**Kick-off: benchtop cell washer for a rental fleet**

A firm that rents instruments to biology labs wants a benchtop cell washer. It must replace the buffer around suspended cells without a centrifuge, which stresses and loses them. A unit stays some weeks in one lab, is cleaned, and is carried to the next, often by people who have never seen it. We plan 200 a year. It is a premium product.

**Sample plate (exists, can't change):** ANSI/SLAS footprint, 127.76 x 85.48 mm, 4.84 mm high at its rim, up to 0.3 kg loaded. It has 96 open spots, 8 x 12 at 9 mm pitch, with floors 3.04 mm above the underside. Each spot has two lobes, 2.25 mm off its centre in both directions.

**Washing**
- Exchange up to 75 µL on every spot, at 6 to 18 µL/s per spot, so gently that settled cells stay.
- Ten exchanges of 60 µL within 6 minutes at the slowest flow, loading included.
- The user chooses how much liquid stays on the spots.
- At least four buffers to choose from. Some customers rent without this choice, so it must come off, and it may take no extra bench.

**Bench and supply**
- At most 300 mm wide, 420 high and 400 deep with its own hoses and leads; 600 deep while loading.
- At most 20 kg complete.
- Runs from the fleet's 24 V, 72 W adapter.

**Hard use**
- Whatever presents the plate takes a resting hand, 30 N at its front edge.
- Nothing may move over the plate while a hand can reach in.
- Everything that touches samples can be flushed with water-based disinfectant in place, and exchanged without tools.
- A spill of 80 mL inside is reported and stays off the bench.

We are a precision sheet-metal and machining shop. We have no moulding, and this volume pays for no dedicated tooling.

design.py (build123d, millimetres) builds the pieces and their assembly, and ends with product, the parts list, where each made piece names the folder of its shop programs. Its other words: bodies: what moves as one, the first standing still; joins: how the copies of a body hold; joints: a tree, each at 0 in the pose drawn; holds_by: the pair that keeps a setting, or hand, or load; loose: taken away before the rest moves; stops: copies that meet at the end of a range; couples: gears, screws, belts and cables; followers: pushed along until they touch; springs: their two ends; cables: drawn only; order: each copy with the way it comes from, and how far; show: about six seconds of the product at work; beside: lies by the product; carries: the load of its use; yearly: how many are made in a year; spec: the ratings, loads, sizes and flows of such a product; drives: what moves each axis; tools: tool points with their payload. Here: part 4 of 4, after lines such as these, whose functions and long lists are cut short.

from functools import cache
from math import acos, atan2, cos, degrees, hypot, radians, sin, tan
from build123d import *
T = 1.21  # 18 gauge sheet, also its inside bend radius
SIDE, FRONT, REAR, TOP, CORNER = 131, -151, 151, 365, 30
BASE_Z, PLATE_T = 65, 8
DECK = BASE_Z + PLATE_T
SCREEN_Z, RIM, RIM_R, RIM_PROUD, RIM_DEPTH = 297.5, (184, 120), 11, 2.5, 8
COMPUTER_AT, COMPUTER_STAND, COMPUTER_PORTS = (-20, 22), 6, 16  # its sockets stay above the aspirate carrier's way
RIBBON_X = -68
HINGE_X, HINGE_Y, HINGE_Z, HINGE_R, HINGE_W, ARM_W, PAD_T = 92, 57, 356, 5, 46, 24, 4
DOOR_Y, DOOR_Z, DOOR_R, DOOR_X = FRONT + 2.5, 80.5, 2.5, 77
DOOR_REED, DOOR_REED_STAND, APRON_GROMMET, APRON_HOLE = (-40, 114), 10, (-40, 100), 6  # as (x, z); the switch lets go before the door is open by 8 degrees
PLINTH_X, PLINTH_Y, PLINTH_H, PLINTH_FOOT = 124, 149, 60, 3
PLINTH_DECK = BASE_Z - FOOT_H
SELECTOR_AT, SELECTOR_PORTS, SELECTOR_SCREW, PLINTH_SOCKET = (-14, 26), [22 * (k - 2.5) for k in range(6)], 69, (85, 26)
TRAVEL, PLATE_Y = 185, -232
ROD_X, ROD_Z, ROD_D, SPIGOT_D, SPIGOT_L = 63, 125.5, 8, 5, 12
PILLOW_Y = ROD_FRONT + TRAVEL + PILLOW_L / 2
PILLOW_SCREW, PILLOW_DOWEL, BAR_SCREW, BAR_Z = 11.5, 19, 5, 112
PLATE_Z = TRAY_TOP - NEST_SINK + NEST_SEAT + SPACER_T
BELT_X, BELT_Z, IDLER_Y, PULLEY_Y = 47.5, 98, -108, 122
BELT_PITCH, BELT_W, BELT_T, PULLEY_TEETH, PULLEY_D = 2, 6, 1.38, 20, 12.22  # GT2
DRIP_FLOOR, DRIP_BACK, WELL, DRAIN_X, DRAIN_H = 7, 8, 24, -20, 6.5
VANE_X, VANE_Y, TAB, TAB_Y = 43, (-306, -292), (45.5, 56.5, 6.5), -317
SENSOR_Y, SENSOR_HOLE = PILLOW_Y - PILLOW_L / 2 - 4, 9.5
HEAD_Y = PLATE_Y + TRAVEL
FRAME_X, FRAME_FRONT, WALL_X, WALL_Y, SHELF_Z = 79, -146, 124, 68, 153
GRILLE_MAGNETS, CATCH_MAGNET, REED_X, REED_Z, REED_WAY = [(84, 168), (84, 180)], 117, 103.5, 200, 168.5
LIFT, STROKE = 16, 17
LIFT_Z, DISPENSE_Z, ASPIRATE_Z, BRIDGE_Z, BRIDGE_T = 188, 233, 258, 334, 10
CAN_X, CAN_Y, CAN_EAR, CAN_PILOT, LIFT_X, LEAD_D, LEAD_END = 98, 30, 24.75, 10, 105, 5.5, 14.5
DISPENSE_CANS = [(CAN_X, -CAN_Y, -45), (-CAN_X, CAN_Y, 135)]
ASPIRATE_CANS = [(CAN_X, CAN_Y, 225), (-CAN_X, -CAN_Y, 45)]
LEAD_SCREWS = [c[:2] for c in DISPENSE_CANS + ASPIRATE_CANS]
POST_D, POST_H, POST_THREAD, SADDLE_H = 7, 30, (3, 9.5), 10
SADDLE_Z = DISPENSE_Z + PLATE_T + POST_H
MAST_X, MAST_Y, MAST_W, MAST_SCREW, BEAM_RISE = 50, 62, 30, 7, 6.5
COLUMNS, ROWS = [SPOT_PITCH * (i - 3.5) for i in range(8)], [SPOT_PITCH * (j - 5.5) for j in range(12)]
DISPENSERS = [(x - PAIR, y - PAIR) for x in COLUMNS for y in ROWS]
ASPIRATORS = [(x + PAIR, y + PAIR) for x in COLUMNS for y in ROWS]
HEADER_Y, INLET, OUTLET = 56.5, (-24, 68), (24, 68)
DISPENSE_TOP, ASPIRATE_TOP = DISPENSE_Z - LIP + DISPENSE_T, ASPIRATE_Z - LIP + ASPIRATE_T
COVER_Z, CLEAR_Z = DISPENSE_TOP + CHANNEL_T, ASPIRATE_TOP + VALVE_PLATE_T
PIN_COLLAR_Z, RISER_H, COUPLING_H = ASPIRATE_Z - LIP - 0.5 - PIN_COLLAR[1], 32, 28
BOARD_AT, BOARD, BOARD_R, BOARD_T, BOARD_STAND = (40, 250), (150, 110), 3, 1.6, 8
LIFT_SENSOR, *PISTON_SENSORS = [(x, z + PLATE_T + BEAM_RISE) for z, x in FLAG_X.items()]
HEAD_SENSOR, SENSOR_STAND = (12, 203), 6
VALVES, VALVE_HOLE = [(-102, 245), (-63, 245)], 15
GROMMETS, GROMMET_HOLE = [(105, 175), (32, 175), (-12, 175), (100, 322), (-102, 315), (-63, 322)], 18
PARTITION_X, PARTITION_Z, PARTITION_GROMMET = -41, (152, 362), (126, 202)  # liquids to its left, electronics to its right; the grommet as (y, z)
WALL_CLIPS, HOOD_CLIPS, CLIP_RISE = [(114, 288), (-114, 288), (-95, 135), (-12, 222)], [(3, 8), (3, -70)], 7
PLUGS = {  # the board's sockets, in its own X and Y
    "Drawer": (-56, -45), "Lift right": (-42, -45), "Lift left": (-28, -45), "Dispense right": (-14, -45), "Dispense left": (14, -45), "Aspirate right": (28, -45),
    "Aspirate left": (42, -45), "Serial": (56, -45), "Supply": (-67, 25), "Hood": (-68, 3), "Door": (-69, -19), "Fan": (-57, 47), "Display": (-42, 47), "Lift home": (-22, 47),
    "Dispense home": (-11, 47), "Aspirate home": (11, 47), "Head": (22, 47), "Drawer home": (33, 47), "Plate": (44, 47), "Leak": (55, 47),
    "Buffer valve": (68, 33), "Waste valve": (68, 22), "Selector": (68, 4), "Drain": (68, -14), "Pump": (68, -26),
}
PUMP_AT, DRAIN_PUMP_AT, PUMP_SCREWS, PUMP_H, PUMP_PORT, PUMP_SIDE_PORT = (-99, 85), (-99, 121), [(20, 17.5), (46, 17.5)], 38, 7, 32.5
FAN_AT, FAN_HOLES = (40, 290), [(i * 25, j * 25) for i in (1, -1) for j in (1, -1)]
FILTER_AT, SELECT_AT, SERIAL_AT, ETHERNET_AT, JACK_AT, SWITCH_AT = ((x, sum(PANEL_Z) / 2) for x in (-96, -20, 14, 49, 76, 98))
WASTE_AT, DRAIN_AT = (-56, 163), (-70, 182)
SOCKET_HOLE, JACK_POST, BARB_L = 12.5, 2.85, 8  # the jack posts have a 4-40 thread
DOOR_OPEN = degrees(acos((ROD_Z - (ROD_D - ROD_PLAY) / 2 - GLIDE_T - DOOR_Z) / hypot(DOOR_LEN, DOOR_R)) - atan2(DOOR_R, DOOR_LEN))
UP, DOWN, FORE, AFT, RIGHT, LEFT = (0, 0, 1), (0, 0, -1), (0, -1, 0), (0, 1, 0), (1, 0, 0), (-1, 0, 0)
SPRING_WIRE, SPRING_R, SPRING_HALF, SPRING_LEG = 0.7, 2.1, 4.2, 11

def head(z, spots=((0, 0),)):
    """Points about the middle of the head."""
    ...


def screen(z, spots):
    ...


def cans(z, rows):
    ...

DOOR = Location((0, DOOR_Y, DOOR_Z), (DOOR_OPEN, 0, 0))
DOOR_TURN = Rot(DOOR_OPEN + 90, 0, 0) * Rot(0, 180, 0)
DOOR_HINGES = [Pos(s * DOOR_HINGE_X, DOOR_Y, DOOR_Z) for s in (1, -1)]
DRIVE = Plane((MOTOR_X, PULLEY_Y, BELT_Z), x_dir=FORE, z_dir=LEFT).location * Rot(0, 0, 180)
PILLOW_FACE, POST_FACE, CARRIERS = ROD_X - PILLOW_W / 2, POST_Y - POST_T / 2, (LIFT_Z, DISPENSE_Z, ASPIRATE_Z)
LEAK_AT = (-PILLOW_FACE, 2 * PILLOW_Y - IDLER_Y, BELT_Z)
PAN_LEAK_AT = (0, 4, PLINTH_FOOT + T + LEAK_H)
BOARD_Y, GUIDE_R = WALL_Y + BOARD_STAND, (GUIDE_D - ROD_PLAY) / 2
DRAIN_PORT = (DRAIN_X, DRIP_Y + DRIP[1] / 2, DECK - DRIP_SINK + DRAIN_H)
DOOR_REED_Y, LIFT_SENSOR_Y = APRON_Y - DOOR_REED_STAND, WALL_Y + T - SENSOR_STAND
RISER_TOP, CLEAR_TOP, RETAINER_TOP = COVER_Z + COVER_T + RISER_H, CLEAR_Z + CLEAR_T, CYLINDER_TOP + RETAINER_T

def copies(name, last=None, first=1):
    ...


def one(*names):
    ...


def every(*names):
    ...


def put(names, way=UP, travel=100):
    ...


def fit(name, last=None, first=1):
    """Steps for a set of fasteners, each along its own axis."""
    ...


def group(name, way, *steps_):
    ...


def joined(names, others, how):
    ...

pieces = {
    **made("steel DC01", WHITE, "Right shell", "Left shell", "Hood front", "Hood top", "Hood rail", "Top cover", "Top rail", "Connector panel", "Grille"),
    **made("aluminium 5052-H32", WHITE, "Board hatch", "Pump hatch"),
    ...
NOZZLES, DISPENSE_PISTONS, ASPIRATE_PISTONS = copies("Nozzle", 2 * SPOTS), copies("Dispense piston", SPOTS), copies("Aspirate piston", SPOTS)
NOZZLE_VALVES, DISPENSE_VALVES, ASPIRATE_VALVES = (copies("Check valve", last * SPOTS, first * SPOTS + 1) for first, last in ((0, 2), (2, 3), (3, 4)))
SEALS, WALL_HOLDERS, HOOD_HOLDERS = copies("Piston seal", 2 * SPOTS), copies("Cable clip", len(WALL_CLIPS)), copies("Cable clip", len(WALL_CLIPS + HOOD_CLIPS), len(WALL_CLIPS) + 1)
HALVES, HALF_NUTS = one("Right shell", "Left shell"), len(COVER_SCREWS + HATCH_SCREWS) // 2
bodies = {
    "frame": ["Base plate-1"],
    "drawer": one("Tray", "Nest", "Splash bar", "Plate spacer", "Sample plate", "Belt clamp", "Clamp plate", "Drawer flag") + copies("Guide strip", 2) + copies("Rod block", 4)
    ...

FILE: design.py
joins = [
    ["Hood top-1", "Hood front-1", "weld"],  # TIG corner seam, ground flush before coating
    ["Hood rail-1", "Hood top-1", "weld"], ["Hood rail-1", "Hood front-1", "weld"], ["Top rail-1", "Top cover-1", "weld"],  # stitched on the inside before coating
    ["Leak bracket-1", "Plinth pan-1", "weld"],  # before painting
    *joined(copies("Shelf lip", 2), copies("Shelf", 2), "glue"),  # in a full bead of sealant
    ["Touch glass-1", "Screen rim-1", "glue"], ["Hood magnet-1", "Hood front-1", "glue"], ["Power switch-1", "Connector panel-1", "snap"],
    ["Drip tray-1", "Base plate-1", "rests"], ["Plate spacer-1", "Nest-1", "rests"], ["Sample plate-1", "Plate spacer-1", "rests"],
    *[["Nest-1", screw, "rests"] for screw in copies("Levelling screw")],
    # Each tube is pushed dry onto its shoulder, and epoxy is wicked in from outside. The pistons cure standing in a reamed PPSU gauge plate on the head's pins; the nozzles' tips are then lapped level.
    *joined(NOZZLES, "Nozzle plate-1", "glue"), *joined(DISPENSE_PISTONS, "Dispense plate-1", "glue"), *joined(ASPIRATE_PISTONS, "Aspirate plate-1", "glue"),
    *joined(copies("Pillow dowel"), copies("Pillow block", 2), "press"), *joined(copies("Tray rest"), copies("Side frame", 2), "press"),
    *joined(copies("Tray bushing", 2), copies("Pillow block", 2), "glue"),  # retaining compound
    *joined(copies("Frame dowel"), copies("Side frame", 2), "press"), *joined(copies("Shelf dowel"), copies("Side frame", 2), "press"),
    *joined(copies("Grille magnet"), copies("Corner post", 2), "glue"), ["Catch magnet-1", "Corner post-2", "glue"],
    *joined(copies("Grille magnet"), "Grille-1", "magnet"),
    *joined(every("Sensor nut", "Sensor standoff", "Valve nut", "Partition nut", "Board standoff"), "Splash wall-1", "press"), *joined(copies("Grommet", len(GROMMETS)), "Splash wall-1", "snap"),
    *joined(copies("Door glide", 2) + copies("Door magnet"), "Door-1", "glue"), *joined(copies("Door switch standoff"), "Apron-1", "press"), ["Apron grommet-1", "Apron-1", "snap"],
    *joined(copies("Mast nut"), "Sensor mast-1", "press"), ["Grommet-7", "Partition-1", "snap"], *joined(copies("Vent screen", 2), HALVES, "glue"),
    *joined(copies("Shell nut"), HALVES, "press"), *joined(copies("Computer standoff"), "Display bracket-1", "press"),
    *joined(copies("Foot", 4), "Base plate-1", "glue"), *joined(copies("Foot", 4), "Plinth deck-1", "rests"), *joined(copies("Plinth foot"), "Plinth pan-1", "glue"),
    *joined(WALL_HOLDERS, "Splash wall-1", "glue"), *joined(HOOD_HOLDERS, "Hood top-1", "glue"), *joined(copies("Foam strip", 2), "Display bracket-1", "glue"),
]


def shelf_steps(k):
    """One shelf with its bushings, lift motor and corner post; k is 1 on the right and 2 on the left."""
    guides = (1, 4) if k == 1 else (2, 3)
    return group(f"shelf {k}", UP, put(f"Shelf-{k}"), put(f"Shelf lip-{k}"), put([f"Guide bushing-{g}" for g in guides]),
                 put([f"Lift motor-{k}", f"Lift screw-{k}"], DOWN), *fit("Lift motor screw", 2 * k, 2 * k - 1), put(f"Corner post-{k}"), *fit("Post screw", 2 * k, 2 * k - 1),
                 *fit("Grille magnet", 2 * k, 2 * k - 1), *(fit("Catch magnet") if k == 2 else []))


def collar_steps(k):
    return [put(copies("Stop collar", 2 * k, 2 * k - 1), DOWN if k in (1, 6) else UP), *fit("Collar screw", 2 * k, 2 * k - 1)]


order = [
    put("Base plate-1"), put(copies("Foot", 4), DOWN), *group("trough", UP, put("Drip tray-1"), put("Drain fitting-1", AFT, 6)), put(copies("Grip", 2)), *fit("Grip screw"),
    put(one("Priming pump", "Drain pump")), *fit("Pump screw"),
    *group("right pillow", UP, put("Pillow block-1"), *fit("Pillow dowel", 2), put("Tray bushing-1", FORE),
           put("Idler sleeve-1", LEFT), put("Idler pulley-1", LEFT), *fit("Idler washer"), *fit("Idler screw")),
    *group("left pillow", UP, put("Pillow block-2"), *fit("Pillow dowel", 4, 3), put("Tray bushing-2", AFT), put("Leak sensor-1", RIGHT), *fit("Leak sensor screw")),
    *fit("Pillow screw"),
    *group("drawer drive", UP, put("Motor bracket-1"), put(one("Drawer motor", "Drawer rotor"), RIGHT), *fit("Drawer motor screw"), put("Drive pulley-1", LEFT), *fit("Pulley set screw")),
    *fit("Bracket screw"), {"put": ["Belt-1"], "in_place": "threaded"},  # a closed loop, slipped over the pulleys with the motor slid forward
    put("Sensor bar-1", FORE), *fit("Bar screw"), put(["Home sensor-4", "Presence sensor-2"]), *fit("Bar sensor screw"),
    *group("apron", UP, put("Apron-1"), *fit("Door switch standoff"), put("Apron grommet-1", FORE)), put("Hinge bar-1", FORE), *fit("Apron screw"),
    put("Door switch-1", FORE), *fit("Door switch screw"),
    put(copies("Tray rod", 2), FORE, 260), put(copies("Bumper", 2), AFT),
    put("Rod block-2", FORE), put("Rod block-3", AFT), *fit("Block set screw", 3, 2), put("Rod block-1", FORE), put("Rod block-4", AFT),
    *fit("Block set screw", 1), *fit("Block set screw", 4, 4), *fit("Rod end screw"),
    put("Clamp plate-1", LEFT, 40), put("Belt clamp-1"),
    *group("tray", UP, put("Tray-1"), put("Drawer flag-1", DOWN), *fit("Tray flag screw"), put("Splash bar-1"), *fit("Splash bar screw"), *fit("Levelling screw"),
           put("Nest-1"), put(copies("Guide strip", 2)), *fit("Strip screw")),
    put(copies("Tray screw", 4), UP, 15), *fit("Clamp screw"),
    *[step for k in (1, 2) for step in group(f"side {k}", UP, put(f"Side frame-{k}"), put(copies("Frame dowel", 2 * k, 2 * k - 1), DOWN), *fit("Shelf dowel", 2 * k, 2 * k - 1),
                                             *fit("Tray rest", k, k))],
    *fit("Frame screw"), *shelf_steps(1), *shelf_steps(2), *fit("Shelf screw"), put("Hood switch-1", FORE), *fit("Reed screw"),
    *group("lift carrier", UP, put("Lift carrier-1"), put(copies("Guide rod", 4)), *fit("Guide set screw"), *collar_steps(1), *collar_steps(6), *collar_steps(2),
           put("Flag-1"), *fit("Flag screw", 2), *fit("Thumb screw", 2),
           *group("mast", UP, put("Sensor mast-1"), *fit("Mast nut"), put(copies("Home sensor", 3, 2), FORE), *fit("Mast sensor screw")), *fit("Mast screw")),
    *fit("Shelf bushing screw"), *fit("Lift screw nut"),
    *group("dispense carrier", UP, put("Dispense carrier-1"), put(copies("Guide bushing", 8, 5)), *fit("Dispense bushing screw"),
           put(copies("Motor post", 4)), *fit("Motor post screw"), put("Flag-2"), *fit("Flag screw", 4, 3), *fit("Thumb screw", 4, 3)),
    *collar_steps(3),
    *group("aspirate carrier", UP, put("Aspirate carrier-1"), put(copies("Guide bushing", 12, 9)), *fit("Aspirate bushing screw"), put("Flag-3"), *fit("Flag screw", 6, 5),
           *fit("Thumb screw", 6, 5)),
    *collar_steps(4), put(copies("Motor saddle", 2)), *[put([f"Piston motor-{k}", f"Piston screw-{k}"], UP, 180) for k in (1, 2, 3, 4)],
    *fit("Dispense motor screw"), *fit("Aspirate motor screw"),
    *[{"put": [nut], "path": [(0, 0, -8), (x / 2, 0, 0)]} for nut, (x, _) in zip(copies("Piston screw nut"), LEAD_SCREWS)], put("Bridge-1"), *fit("Bridge screw"),
    *[{"put": [f"Stop collar-{k}"], "path": [(0, 0, -8), (60 * s, 0, 0)]} for k, s in ((9, 1), (10, -1))], *fit("Collar screw", 10, 9),
    *group("fluidic head", FORE,
           put("Cylinder block-1"), put(copies("Head pin", 2)), *group("nozzles", DOWN, put("Nozzle plate-1"), put(NOZZLES, DOWN, 15), put(NOZZLE_VALVES, UP, 6)),
           *fit("Pin screw"), *fit("Nozzle plate screw"), *fit("Nozzle plate tie"), put(SEALS, UP, 5), put("Seal retainer-1"), *fit("Retainer screw"), *fit("Retainer tie"),
           *group("dispense manifold", UP, put("Dispense plate-1"), put(DISPENSE_PISTONS, DOWN, 15), put(DISPENSE_VALVES, UP, 6),
                  *map(put, one("Channel plate", "Dispense gasket", "Dispense cover")), *fit("Dispense cover screw"), *fit("Dispense cover tie"), put("Inlet riser-1")),
           put(copies("Pin collar", 2)), *fit("Pin collar screw"),
           *group("aspirate manifold", UP, put("Aspirate plate-1"), put(ASPIRATE_PISTONS, DOWN, 15), *group("waste valves", UP, put("Valve plate-1"), put(ASPIRATE_VALVES, DOWN, 6)),
                  put("Aspirate gasket-1"), put("Clear cover-1"), *fit("Clear cover washer"), *fit("Tie washer"), *fit("Clear cover screw"), *fit("Clear cover tie")),
           *fit("Pin washer"), *fit("Pin stop screw"), put(copies("Head coupling", 2))),
    put(copies("Latch bar", 3), FORE),
    *group("splash wall", UP, put("Splash wall-1"), *fit("Sensor nut"), *fit("Sensor standoff"), *fit("Valve nut"), *fit("Partition nut"), *fit("Board standoff"),
           put(copies("Grommet", len(GROMMETS)), AFT), put(one("Home sensor", "Presence sensor") + WALL_HOLDERS, FORE), *fit("Wall sensor screw"), *fit("Lift sensor screw"),
           put(copies("Solenoid valve", 2), AFT), *fit("Valve screw"),
           *group("partition", AFT, put("Partition-1"), put("Grommet-7", RIGHT)), *fit("Partition screw"), put("Main board-1", AFT), *fit("Board screw")),
    *fit("Wall screw"),
    *group("right shell", RIGHT, put("Right shell-1"), *fit("Shell nut", HALF_NUTS), put("Vent screen-1", LEFT, 10)),
    *group("left shell", LEFT, put("Left shell-1"), *fit("Shell nut", first=HALF_NUTS + 1), put("Vent screen-2", RIGHT, 10)), *fit("Shell screw"),
    *group("connector panel", AFT, put("Connector panel-1"), put(one("D socket", "Ethernet socket"), FORE), put(copies("Jack post", 2), AFT, 8), *fit("Socket screw"),
           put(one("Power jack", "Power switch", "Inlet filter", "Selector socket") + copies("Waste union", 2), AFT), *fit("Panel nut"), *fit("Filter nut"), *fit("Socket nut", 1)),
    *fit("Cover screw", 4),
    *group("door", FORE, put("Door-1"), put(copies("Door glide", 2), tuple(round(v, 4) for v in Plane(DOOR).z_dir)), *fit("Door magnet"),
           *[put([f"Door hinge {part}-{k}" for part in ("base", "leaf")] + [f"Door spring-{k}"]) for k in (1, 2)], *fit("Door screw"), *fit("Door nut")),
    *fit("Sill screw"), put("Grille-1"),
    *group("hood", UP, put("Hood front-1"), put("Hood top-1"), put("Hood rail-1", DOWN), put(HOOD_HOLDERS, DOWN),
           put("Hood catch-1", LEFT), put("Hood catch-2", RIGHT), *fit("Catch screw"), *fit("Hood magnet"),
           put("Screen rim-1", FORE), put(one("Touch glass", "LCD"), FORE),
           *group("computer", AFT, put("Display bracket-1"), *fit("Computer standoff"), put(copies("Foam strip", 2), FORE),
                  put("Display computer-1", AFT), *fit("Computer screw")), *fit("Rim screw"),
           *[put([f"Hood hinge base-{k}", f"Hood hinge leaf-{k}"], DOWN) for k in (1, 2)], *fit("Rail screw")),
    *group("top cover", UP, put("Top cover-1"), put("Top rail-1", DOWN)), *fit("Cover screw", first=5), put(copies("Hinge screw"), AFT),  # with shims in the hood's seams
    *group("board hatch", AFT, put("Board hatch-1"), put("Fan-1", FORE), *fit("Fan screw"), *fit("Fan nut")), put("Pump hatch-1", AFT), *fit("Hatch screw"),
    *group("plinth", DOWN, put("Plinth pan-1"), put("Leak bracket-1"), put("Leak sensor-2", FORE), *fit("Plinth sensor screw"), put("Buffer selector-1", FORE, 60), *fit("Selector screw"), put("Plinth socket-1", AFT), *fit("Socket nut", 2, 2),
           put(copies("Plinth pillar", 4)), *fit("Floor screw"), put("Plinth deck-1"), *fit("Deck screw"), put(copies("Plinth foot"), DOWN)),
    put("Plate spacer-1"), put("Sample plate-1"), put("Plate lid-1"), put("Dummy plate-1"),
]

MOTOR_LEAD, SENSOR_LEAD, DATA_LEAD, HOSE = 3, 2, 3.5, 5  # diameters
RISER_Y, CLIP_Y, VALVE_Y = WALL_Y - 14, WALL_Y - CLIP_RISE, WALL_Y + T + 11


def leg(body, d, *corners):
    """A cable's way along one body, with its corners rounded to 3.5 diameters."""
    corners = [Vector(c) for c in corners]
    ways = [(b - a).normalized() for a, b in zip(corners, corners[1:])]
    stops = [(corners[0], ways[0])]
    for corner, a, b in zip(corners[1:], ways, ways[1:]):
        reach = 3.5 * d * tan(radians(a.get_angle(b)) / 2)
        stops += [(corner - a * reach, a), (corner + b * reach, b)]
    return [[body, [round(v, 2) for v in p], [round(v, 4) for v in way]] for p, way in stops + [(corners[-1], ways[-1])]]


def cable(d, *legs, finish="black rubber"):
    """Each leg as (body, corners); the cable hangs slack from one leg to the next."""
    return {"d": d, "finish": finish, "through": [stop for body, *corners in legs for stop in leg(body, d, *corners)]}


def hose(*legs):
    # Silicone tube 3 x 5, clamped on each barb by a union nut; drawn solid and ending at their tips
    return cable(HOSE, *legs, finish="#e4e4dc rubber")


def plug(name, y):
    """Into a socket of the board, from a run that lies at y."""
    x, z = BOARD_AT[0] - PLUGS[name][0], BOARD_AT[1] + PLUGS[name][1]
    return (x, y, z), (x, BOARD_Y + BOARD_T, z)


def grommet(k, angle, front, back):
    """Through the wall, at one side of a grommet's bore."""
    x, z = GROMMETS[k][0] + 4 * cos(radians(angle)), GROMMETS[k][1] + 4 * sin(radians(angle))
    return (x, front, z), (x, back, z)


def wired(name, k, angle, y, front=RISER_Y):
    return *grommet(k, angle, front, y), *plug(name, y)


def across(x, name, k, angle, y, front=RISER_Y):
    """From x along the front of the wall to a grommet, under the lift's flag."""
    way = wired(name, k, angle, y, front)
    return [(x, front, way[0][2])] * (x < 0) + list(way)


def piston_lead(name, body, can, z, drop_x, *way):
    x, y, _ = (cans(z, [can])[0] * Pos(0, 23, 0)).position
    return cable(MOTOR_LEAD, (body, (x, y, z + 16), (x, y, z + 26)), ("frame", (drop_x, CLIP_Y, 296), (drop_x, CLIP_Y, 275), (drop_x, RISER_Y, 225), *across(drop_x, name, *way)))


def lift_lead(name, s, *way):
    x, z = s * (LIFT_X + 22), SHELF_Z - 12
    return cable(MOTOR_LEAD, ("frame", (x, HEAD_Y + 5, z), (x, HEAD_Y + 25, z), (s * 110, RISER_Y, z), *across(s * 110, name, *way)))


def wall_lead(name, spot, base, *way):
    x, y, z = spot[0] + 4.5, base - 2, spot[1] - 3.5
    return cable(SENSOR_LEAD, ("frame", (x, y, z), (x, y, z - 10), *wired(name, 2, *way, WALL_Y - 8)))


def mast_lead(name, spot, side, *way):
    """Arches from a sensor on the lift to a clip on the wall, with slack for the lift's stroke."""
    (x, z), (clip_x, clip_z) = spot, WALL_CLIPS[3]
    return cable(SENSOR_LEAD, ("lift", (x - 12.5, MAST_Y - 1.5, z), (x - 18, MAST_Y - 1.5, z)),
                 ("frame", (clip_x + side, CLIP_Y, clip_z + 4), (clip_x + side, CLIP_Y, clip_z - 20), *wired(name, 2, *way, WALL_Y - 8)))


def deck_lead(name, x, run, *way):
    """Round the drip tray, out through a window of the left side frame and up through a clip."""
    y, z = run[-1][1:]
    return cable(SENSOR_LEAD, ("frame", *run, (x, y, z), (x, CLIP_Y, z), (x, CLIP_Y, 150), *across(x, name, *way)))


def wet_lead(name, k, *run):
    """Through the partition's grommet, as the kth of four side by side."""
    y, z = PARTITION_GROMMET[0] + 3.3 * (k - 1.5), PARTITION_GROMMET[1]
    run = [(u, y if v is None else v, w or z) for u, v, w in run]
    socket_ = plug(name, y)
    return cable(MOTOR_LEAD, ("frame", *run, (socket_[0][0], y, z), *socket_))


def hood_lead(start, angle, k):
    """To the display computer, with a loop under the hinge line."""
    (x, y, z), entry = grommet(3, angle, RISER_Y - 5 * k, start[-1][1])
    top, run_x, drop_x = TOP - T - CLIP_RISE, HOOD_CLIPS[0][0] + 3 - 6 * k, 66 - 8 * k
    port = screen(-RIM_DEPTH - COMPUTER_STAND - BOARD_T - 11 + 5 * k, [(COMPUTER_AT[0] + 52, COMPUTER_AT[1] - 15 + 25 * k)])[0]
    return cable(DATA_LEAD, ("frame", *start, entry, (x, y, z), (x - 14, y, z - 10)),
                 ("hood", (run_x + 10, 40 - 3 * k, top - 14), (run_x, 30 - 3 * k, top), (run_x, port[1], top), (drop_x, port[1], top), (drop_x, *port[1:]), port))


def head_hose(body, spot, z, k, valve):
    """Arches from its coupling to the wall, with slack for both strokes."""
    x, y, _ = head(z, [spot])[0]
    (wall_x, wall_z), front = GROMMETS[k], VALVE_Y - 7.2 * HOSE
    return hose((body, (x, y, z), (x, y, z + 4)), ("frame", (wall_x + 22, front, wall_z + 3), (wall_x, front, wall_z), (wall_x, VALVE_Y, wall_z), (valve[0], VALVE_Y, valve[1] + 19)))


def rear(spot, y, dx=0):
    return spot[0] + dx, y, spot[1]


def on_pump(at, u, v, z=PUMP_H + BARB_L):
    return at[0] + u, at[1] + v, DECK + z


# Rails: 24 V 3 A from the outside adapter through jack, rocker switch and a slow 3.15 A fuse. 5 V 3 A from the board's LM2596 for the logic, the sensors,
# the display and its computer (1.5 A). The drive rail is 24 V behind a relay and a P-channel MOSFET in series. The hood switch holds both in, and either cuts
# motors and pumps when the hood opens; the board has no jumper that could bridge that switch. The contact closes without load; the MOSFET then charges the drivers'
# 400 uF with 1.5 A. The controller reads the hood switch, the relay's rest contact and the rail apart, and starts nothing if they disagree.
# Hood switch (socket "Hood") and door switch (socket "Door") each also hold an enable input of the decoder: with either open, or its lead broken, the lift and
# piston drivers are off. The controller reads the door switch as well, and must see it open and shut again with each trip of the drawer.
# Drawer motor: A4988 driver A1, held to 0.4 A a phase to spare fingers, socket "Drawer", with an enable line of its own. Lift, dispense and aspirate motors: A4988 drivers A2 to A4
# under heat sinks, each with its pair in parallel at 0.84 A a phase, sockets "right" and "left"; a hot coil needs 21 V at the crest of a step.
# A decoder enables one of these three at a time, and none at rest, since their screws lock themselves. The motors have neither brakes nor encoders.
# Two pumps, 0.25 A each, two valves and the selector's five, 0.1 A each: a MOSFET each, sockets "Pump", "Drain", "valve" and "Selector". Fan, 0.06 A: 24 V, socket "Fan".
# The selector's 24 V leave through a 0.75 A resetting fuse and an M12 socket, which no serial lead fits.
# All that can run together takes 56 W of the 72: one pair 22, drawer 2, display and logic 11, pumps 12, three valves 7.5, fan 1.5.
# The plinth's leak sensor: 5 V and an input of the ATmega644, at the socket "Selector", whose lead it shares.
# Four home sensors and the head, plate and leak sensors: 5 V and an input of the ATmega644 each, at the sockets of their names. Each piston stroke carries
# its flag out of the beam and back, 3 mm or so from zero; a step count that differs there stops the run with an error.
# The stop is a key on the screen; it reaches the board over the "Display" cable and disables all four drivers.
cables = [
    cable(SENSOR_LEAD, ("frame", rear(JACK_AT, REAR - 13, 2), rear(JACK_AT, 122, 2), rear(SWITCH_AT, 122, -2), rear(SWITCH_AT, REAR - 17, -2)), finish="red rubber"),
    cable(SENSOR_LEAD, ("frame", rear(SWITCH_AT, REAR - 17, 2), rear(SWITCH_AT, 118, 2), *plug("Supply", 118)), finish="red rubber"),
    cable(SENSOR_LEAD, ("frame", rear(JACK_AT, REAR - 13, -2), rear(JACK_AT, 114, -2), *plug("Supply", 114))),

    cable(MOTOR_LEAD, ("frame", (DRIVE * Pos(0, -26, -34.5)).position, (DRIVE * Pos(0, -56, -34.5)).position, *plug("Drawer", 100))),
    lift_lead("Lift right", 1, 0, 270, 103), lift_lead("Lift left", -1, 1, 270, 100, 53),
    piston_lead("Dispense right", "dispense", DISPENSE_CANS[0], SADDLE_Z + SADDLE_H, 117, 0, 0, 107),
    piston_lead("Aspirate right", "aspirate", ASPIRATE_CANS[0], ASPIRATE_Z + PLATE_T, 111, 0, 90, 111),
    piston_lead("Dispense left", "dispense", DISPENSE_CANS[1], SADDLE_Z + SADDLE_H, -111, 1, 90, 104, 53),
    piston_lead("Aspirate left", "aspirate", ASPIRATE_CANS[1], ASPIRATE_Z + PLATE_T, -117, 1, 30, 108, 49),
    wall_lead("Lift home", LIFT_SENSOR, LIFT_SENSOR_Y, 180, 114), wall_lead("Head", HEAD_SENSOR, WALL_Y, 0, 120),
    mast_lead("Dispense home", PISTON_SENSORS[0], 2, 60, 116), mast_lead("Aspirate home", PISTON_SENSORS[1], -2, 120, 118),
    deck_lead("Drawer home", -98.5, [(VANE_X - 12.5, SENSOR_Y, BAR_Z + 5.5), (24, SENSOR_Y, BAR_Z + 5.5), (15, SENSOR_Y - 7, BAR_Z + 5.5), (-25, SENSOR_Y - 7, BAR_Z), (-50, SENSOR_Y, BAR_Z)], 1, 330, 112, 49),
    deck_lead("Plate", -96, [(-12.5, SENSOR_Y, BAR_Z + 5.5), (-20, SENSOR_Y, BAR_Z + 5.5), (-35, SENSOR_Y, BAR_Z - 4)], 1, 150, 122, 57),
    deck_lead("Leak", -93.5, [(LEAK_AT[0] + 5, LEAK_AT[1] + 8, BELT_Z - 8), (LEAK_AT[0] + 5, LEAK_AT[1] + 24, BELT_Z - 8), (LEAK_AT[0] + 5, -20, BAR_Z - 8)], 1, 210, 125, 57),
    deck_lead("Door", -91, [(DOOR_REED[0], DOOR_REED_Y - 1.5, DOOR_REED[1] - 3.5), rear(APRON_GROMMET, DOOR_REED_Y - 1.5), rear(APRON_GROMMET, SENSOR_Y)], 2, 270, 128, 60),
    cable(SENSOR_LEAD, ("frame", (REED_X, POST_FACE - 2, REED_Z - 3.5), (REED_X, POST_FACE - 4, REED_WAY), (REED_X, -115, REED_WAY), (114, -90, REED_WAY), (114, 20, REED_WAY),
                        *wired("Hood", 0, 180, 100))),
    wet_lead("Pump", 0, on_pump(PUMP_AT, 11, 9, PUMP_H), (*on_pump(PUMP_AT, 11, 9)[:2], None), (-62, None, None)),
    wet_lead("Drain", 1, on_pump(DRAIN_PUMP_AT, -11, 3.35, PUMP_H), (DRAIN_PUMP_AT[0] - 11, None, None)),
    wet_lead("Waste valve", 2, rear(VALVES[1], WALL_Y + T + 44), rear(VALVES[1], None), (VALVES[1][0], None, None)),
    wet_lead("Buffer valve", 3, rear(VALVES[0], WALL_Y + T + 44), rear(VALVES[0], None), (-55, None, None)),
    cable(MOTOR_LEAD, ("frame", (FAN_AT[0] + 29.2, REAR - T - 15, FAN_AT[1] + 15), (FAN_AT[0] + 29.2, 122, FAN_AT[1] + 15), *plug("Fan", 122))),
    cable(MOTOR_LEAD, ("frame", rear(SERIAL_AT, REAR - T - 10), rear(SERIAL_AT, 124), *plug("Serial", 124))),
    cable(DATA_LEAD, ("frame", rear(SELECT_AT, REAR - 16), rear(SELECT_AT, 112), (SELECT_AT[0], *plug("Selector", 112)[0][1:]), plug("Selector", 112)[1])),
    hood_lead(plug("Display", 102)[::-1], 0, 0), hood_lead((rear(ETHERNET_AT, REAR - T - 24), rear(ETHERNET_AT, 110)), 180, 1),
    cable(0.5, ("hood", *screen(-4.5, [(RIBBON_X, COMPUTER_AT[1])]), *screen(-17, [(RIBBON_X, COMPUTER_AT[1]), (COMPUTER_AT[0] - 32, COMPUTER_AT[1])])), finish="white plastic"),
    cable(HOSE, ("frame", rear(SELECT_AT, REAR + 7), rear(SELECT_AT, 192), rear(PLINTH_SOCKET, 192), rear(PLINTH_SOCKET, PLINTH_Y + 7))),
    cable(DATA_LEAD, ("frame", rear(PLINTH_SOCKET, PLINTH_Y - 16), rear(PLINTH_SOCKET, 112), rear(SELECTOR_AT, 112, SELECTOR_PORTS[4] + 9.5))),
    cable(SENSOR_LEAD, ("frame", (PAN_LEAK_AT[0] + 8, PAN_LEAK_AT[1] - 2, PLINTH_SOCKET[1] + 4), (PLINTH_SOCKET[0], PAN_LEAK_AT[1] - 2, PLINTH_SOCKET[1] + 4),
                        (PLINTH_SOCKET[0], PLINTH_Y - 16, PLINTH_SOCKET[1] + 4))),
    hose(("frame", rear(SELECTOR_AT, PLINTH_Y + 10, SELECTOR_PORTS[5]), rear(SELECTOR_AT, 185, SELECTOR_PORTS[5]), rear(FILTER_AT, 185), rear(FILTER_AT, REAR + 12))),
    hose(("frame", rear(FILTER_AT, REAR - 32), rear(FILTER_AT, PUMP_AT[1]), on_pump(PUMP_AT, PUMP_PORT, 0))),
    hose(("frame", on_pump(PUMP_AT, -PUMP_PORT, 0), on_pump(PUMP_AT, -PUMP_PORT, 0, 107), (VALVES[0][0], VALVE_Y, 210), (VALVES[0][0], VALVE_Y, VALVES[0][1] - 19))),
    head_hose("dispense", INLET, RISER_TOP + COUPLING_H, 4, VALVES[0]), head_hose("aspirate", OUTLET, CLEAR_TOP + COUPLING_H, 5, VALVES[1]),
    hose(("frame", (VALVES[1][0], VALVE_Y, VALVES[1][1] - 19), (VALVES[1][0], VALVE_Y, 205), rear(WASTE_AT, VALVE_Y), rear(WASTE_AT, REAR - 20))),
    hose(("frame", (DRAIN_X, DRAIN_PORT[1] + 4 + BARB_L, DRAIN_PORT[2]), (DRAIN_X, 75, DRAIN_PORT[2]), (DRAIN_X, DRAIN_PUMP_AT[1], DECK + PUMP_SIDE_PORT),
          on_pump(DRAIN_PUMP_AT, 14 + BARB_L, 0, PUMP_SIDE_PORT))),
    hose(("frame", on_pump(DRAIN_PUMP_AT, PUMP_PORT, 0), on_pump(DRAIN_PUMP_AT, PUMP_PORT, 0, 57), rear(DRAIN_AT, 106), rear(DRAIN_AT, REAR - 20))),
]

WASH = 12.6  # piston travel for 62 microlitres
SPRING_TIP = Pos(SPRING_HALF - SPRING_WIRE / 2, SPRING_LEG, -SPRING_R)

product = {
    "name": "Laminar-flow cell washer on its buffer selector",
    "yearly": 200,
    "pieces": pieces,
    "bodies": bodies,
    "joins": joins,
    "joints": [  # the controller moves the drawer only with the head up, and the head can move only with the door shut
        {"name": "drawer", "type": "slide", "on": "frame", "moves": "drawer", "at": (ROD_X, PILLOW_Y, ROD_Z), "axis": AFT, "range": [0, TRAVEL]},
        {"name": "lift", "type": "slide", "on": "frame", "moves": "lift", "at": (0, HEAD_Y, LIFT_Z), "axis": UP, "range": [-LIFT, 0]},
        {"name": "dispense", "type": "slide", "on": "lift", "moves": "dispense", "at": (0, HEAD_Y, DISPENSE_Z), "axis": UP, "range": [-STROKE, 0]},
        {"name": "aspirate", "type": "slide", "on": "lift", "moves": "aspirate", "at": (0, HEAD_Y, ASPIRATE_Z), "axis": UP, "range": [0, STROKE]},
        {"name": "drive pulley", "type": "hinge", "on": "frame", "moves": "drive pulley", "at": (BELT_X, PULLEY_Y, BELT_Z), "axis": LEFT},
        {"name": "idler", "type": "hinge", "on": "frame", "moves": "idler", "at": (BELT_X, IDLER_Y, BELT_Z), "axis": LEFT},
        {"name": "door", "type": "hinge", "on": "frame", "moves": "door", "at": (0, DOOR_Y, DOOR_Z), "axis": RIGHT, "range": [-DOOR_OPEN, 90 - DOOR_OPEN]},
        {"name": "hood", "type": "hinge", "on": "frame", "moves": "hood", "at": (0, HINGE_Y, HINGE_Z), "axis": LEFT, "range": [0, 90],
         "holds_by": ["Hood hinge base-1", "Hood hinge leaf-1"]},
        {"name": "lid", "type": "slide", "on": "frame", "moves": "lid", "at": (0, PLATE_Y, PLATE_Z), "axis": UP, "range": [0, 40], "loose": True},
    ],
    "stops": [
        {"joint": "drawer", "at": 0, "between": ["Bumper-1", "Tray bushing-1"]}, {"joint": "drawer", "at": TRAVEL, "between": ["Rod block-1", "Tray bushing-1"]},
        {"joint": "lift", "at": 0, "between": ["Stop collar-9", "Guide bushing-1"]}, {"joint": "lift", "at": -LIFT, "between": ["Stop collar-1", "Guide bushing-1"]},
        {"joint": "dispense", "at": 0, "between": ["Guide bushing-5", "Stop collar-5"]}, {"joint": "dispense", "at": -STROKE, "between": ["Guide bushing-5", "Stop collar-3"]},
        {"joint": "aspirate", "at": 0, "between": ["Guide bushing-9", "Stop collar-5"]}, {"joint": "aspirate", "at": STROKE, "between": ["Guide bushing-9", "Stop collar-7"]},
        {"joint": "door", "at": -DOOR_OPEN, "between": ["Door-1", "Right shell-1"]},
        {"joint": "hood", "at": 0, "between": ["Hood catch-1", "Corner post-1"]}, {"joint": "hood", "at": 90, "between": ["Hood hinge leaf-1", "Hood hinge base-1"]},
    ],
    "couples": [
        {"follows": "drive pulley", "drive": "drawer", "ratio": 360 / (PULLEY_TEETH * BELT_PITCH), "between": ["Drive pulley-1", "Belt clamp-1"], "belt": "Belt-1"},
        {"follows": "idler", "drive": "drive pulley", "between": ["Idler pulley-1", "Drive pulley-1"], "belt": "Belt-1"},
    ],
    "followers": [{"joint": "door", "between": ["Door glide-1", "Tray rod-1", "Rod block-1", "Tray-1", "Rod end screw-1"], "toward": -1}],
    "springs": [{"copy": f"Door spring-{k}", "from": ["frame", (h * SPRING_TIP).position], "to": ["door", (h * DOOR_TURN * SPRING_TIP).position]} for k, h in enumerate(DOOR_HINGES, 1)],
    "drives": [  # each upright axis has two like motors; the forces are the pair's, though one is named
        {"joint": "drawer", "by": ["Drawer motor-1", "Drawer rotor-1"], "rated": 10, "peak": 14, "speed": 50},
        {"joint": "lift", "by": ["Lift motor-1", "Lift screw-1"], "rated": 100, "peak": 140, "speed": 5},
        {"joint": "dispense", "by": ["Piston motor-1", "Piston screw-1"], "rated": 100, "peak": 140, "speed": 4.1},
        {"joint": "aspirate", "by": ["Piston motor-3", "Piston screw-3"], "rated": 100, "peak": 140, "speed": 4.1},
    ],
    "tools": [{"on": "Nest-1", "at": (0, PLATE_Y, PLATE_Z), "payload_kg": 0.3}],
    "carries": [{"on": ["Nest-1"], "newtons": 3}],
    "beside": ["Dummy plate-1"],
    "cables": cables,
    "order": order,
    "show": [
        {"move": {"lid": 40}, "seconds": 0.3},
        {"move": {"drawer": TRAVEL}, "seconds": 1.2},
        {"move": {"hood": 85}, "seconds": 0.6},
        {"move": {"lift": -LIFT}, "seconds": 0.5},
        {"move": {"aspirate": WASH}, "seconds": 0.5},
        {"move": {"dispense": -WASH}, "seconds": 0.5},
        {"move": {"aspirate": 0}, "seconds": 0.3},
        {"move": {"dispense": 0}, "seconds": 0.3},
        {"move": {"lift": 0}, "seconds": 0.4},
        {"move": {"hood": 0}, "seconds": 0.5},
        {"move": {"drawer": 0}, "seconds": 1.1},
        {"move": {"lid": 0}, "seconds": 0.3},
    ],
    "spec": {
        "grams": 14000 + 2500,  # the plinth's 2500 g are an estimate
        "volts": 24, "watts": 72, "size": [2 * SIDE, None, 310 + PLINTH_DECK],
        "flows": [  # the two manifolds, between their couplings and the valves of the farthest spot
            {"of": "water", "bar": 0.5, "in": head(RISER_TOP + COUPLING_H - 1, [INLET])[0], "out": head(DISPENSE_TOP + 1, [DISPENSERS[-len(ROWS)]])[0], "bore": 0.8},
            {"of": "water", "bar": 0.5, "in": head(CLEAR_Z - 1, [ASPIRATORS[0]])[0], "out": head(CLEAR_TOP + COUPLING_H - 1, [OUTLET])[0], "bore": 0.8},
        ],
    },
}
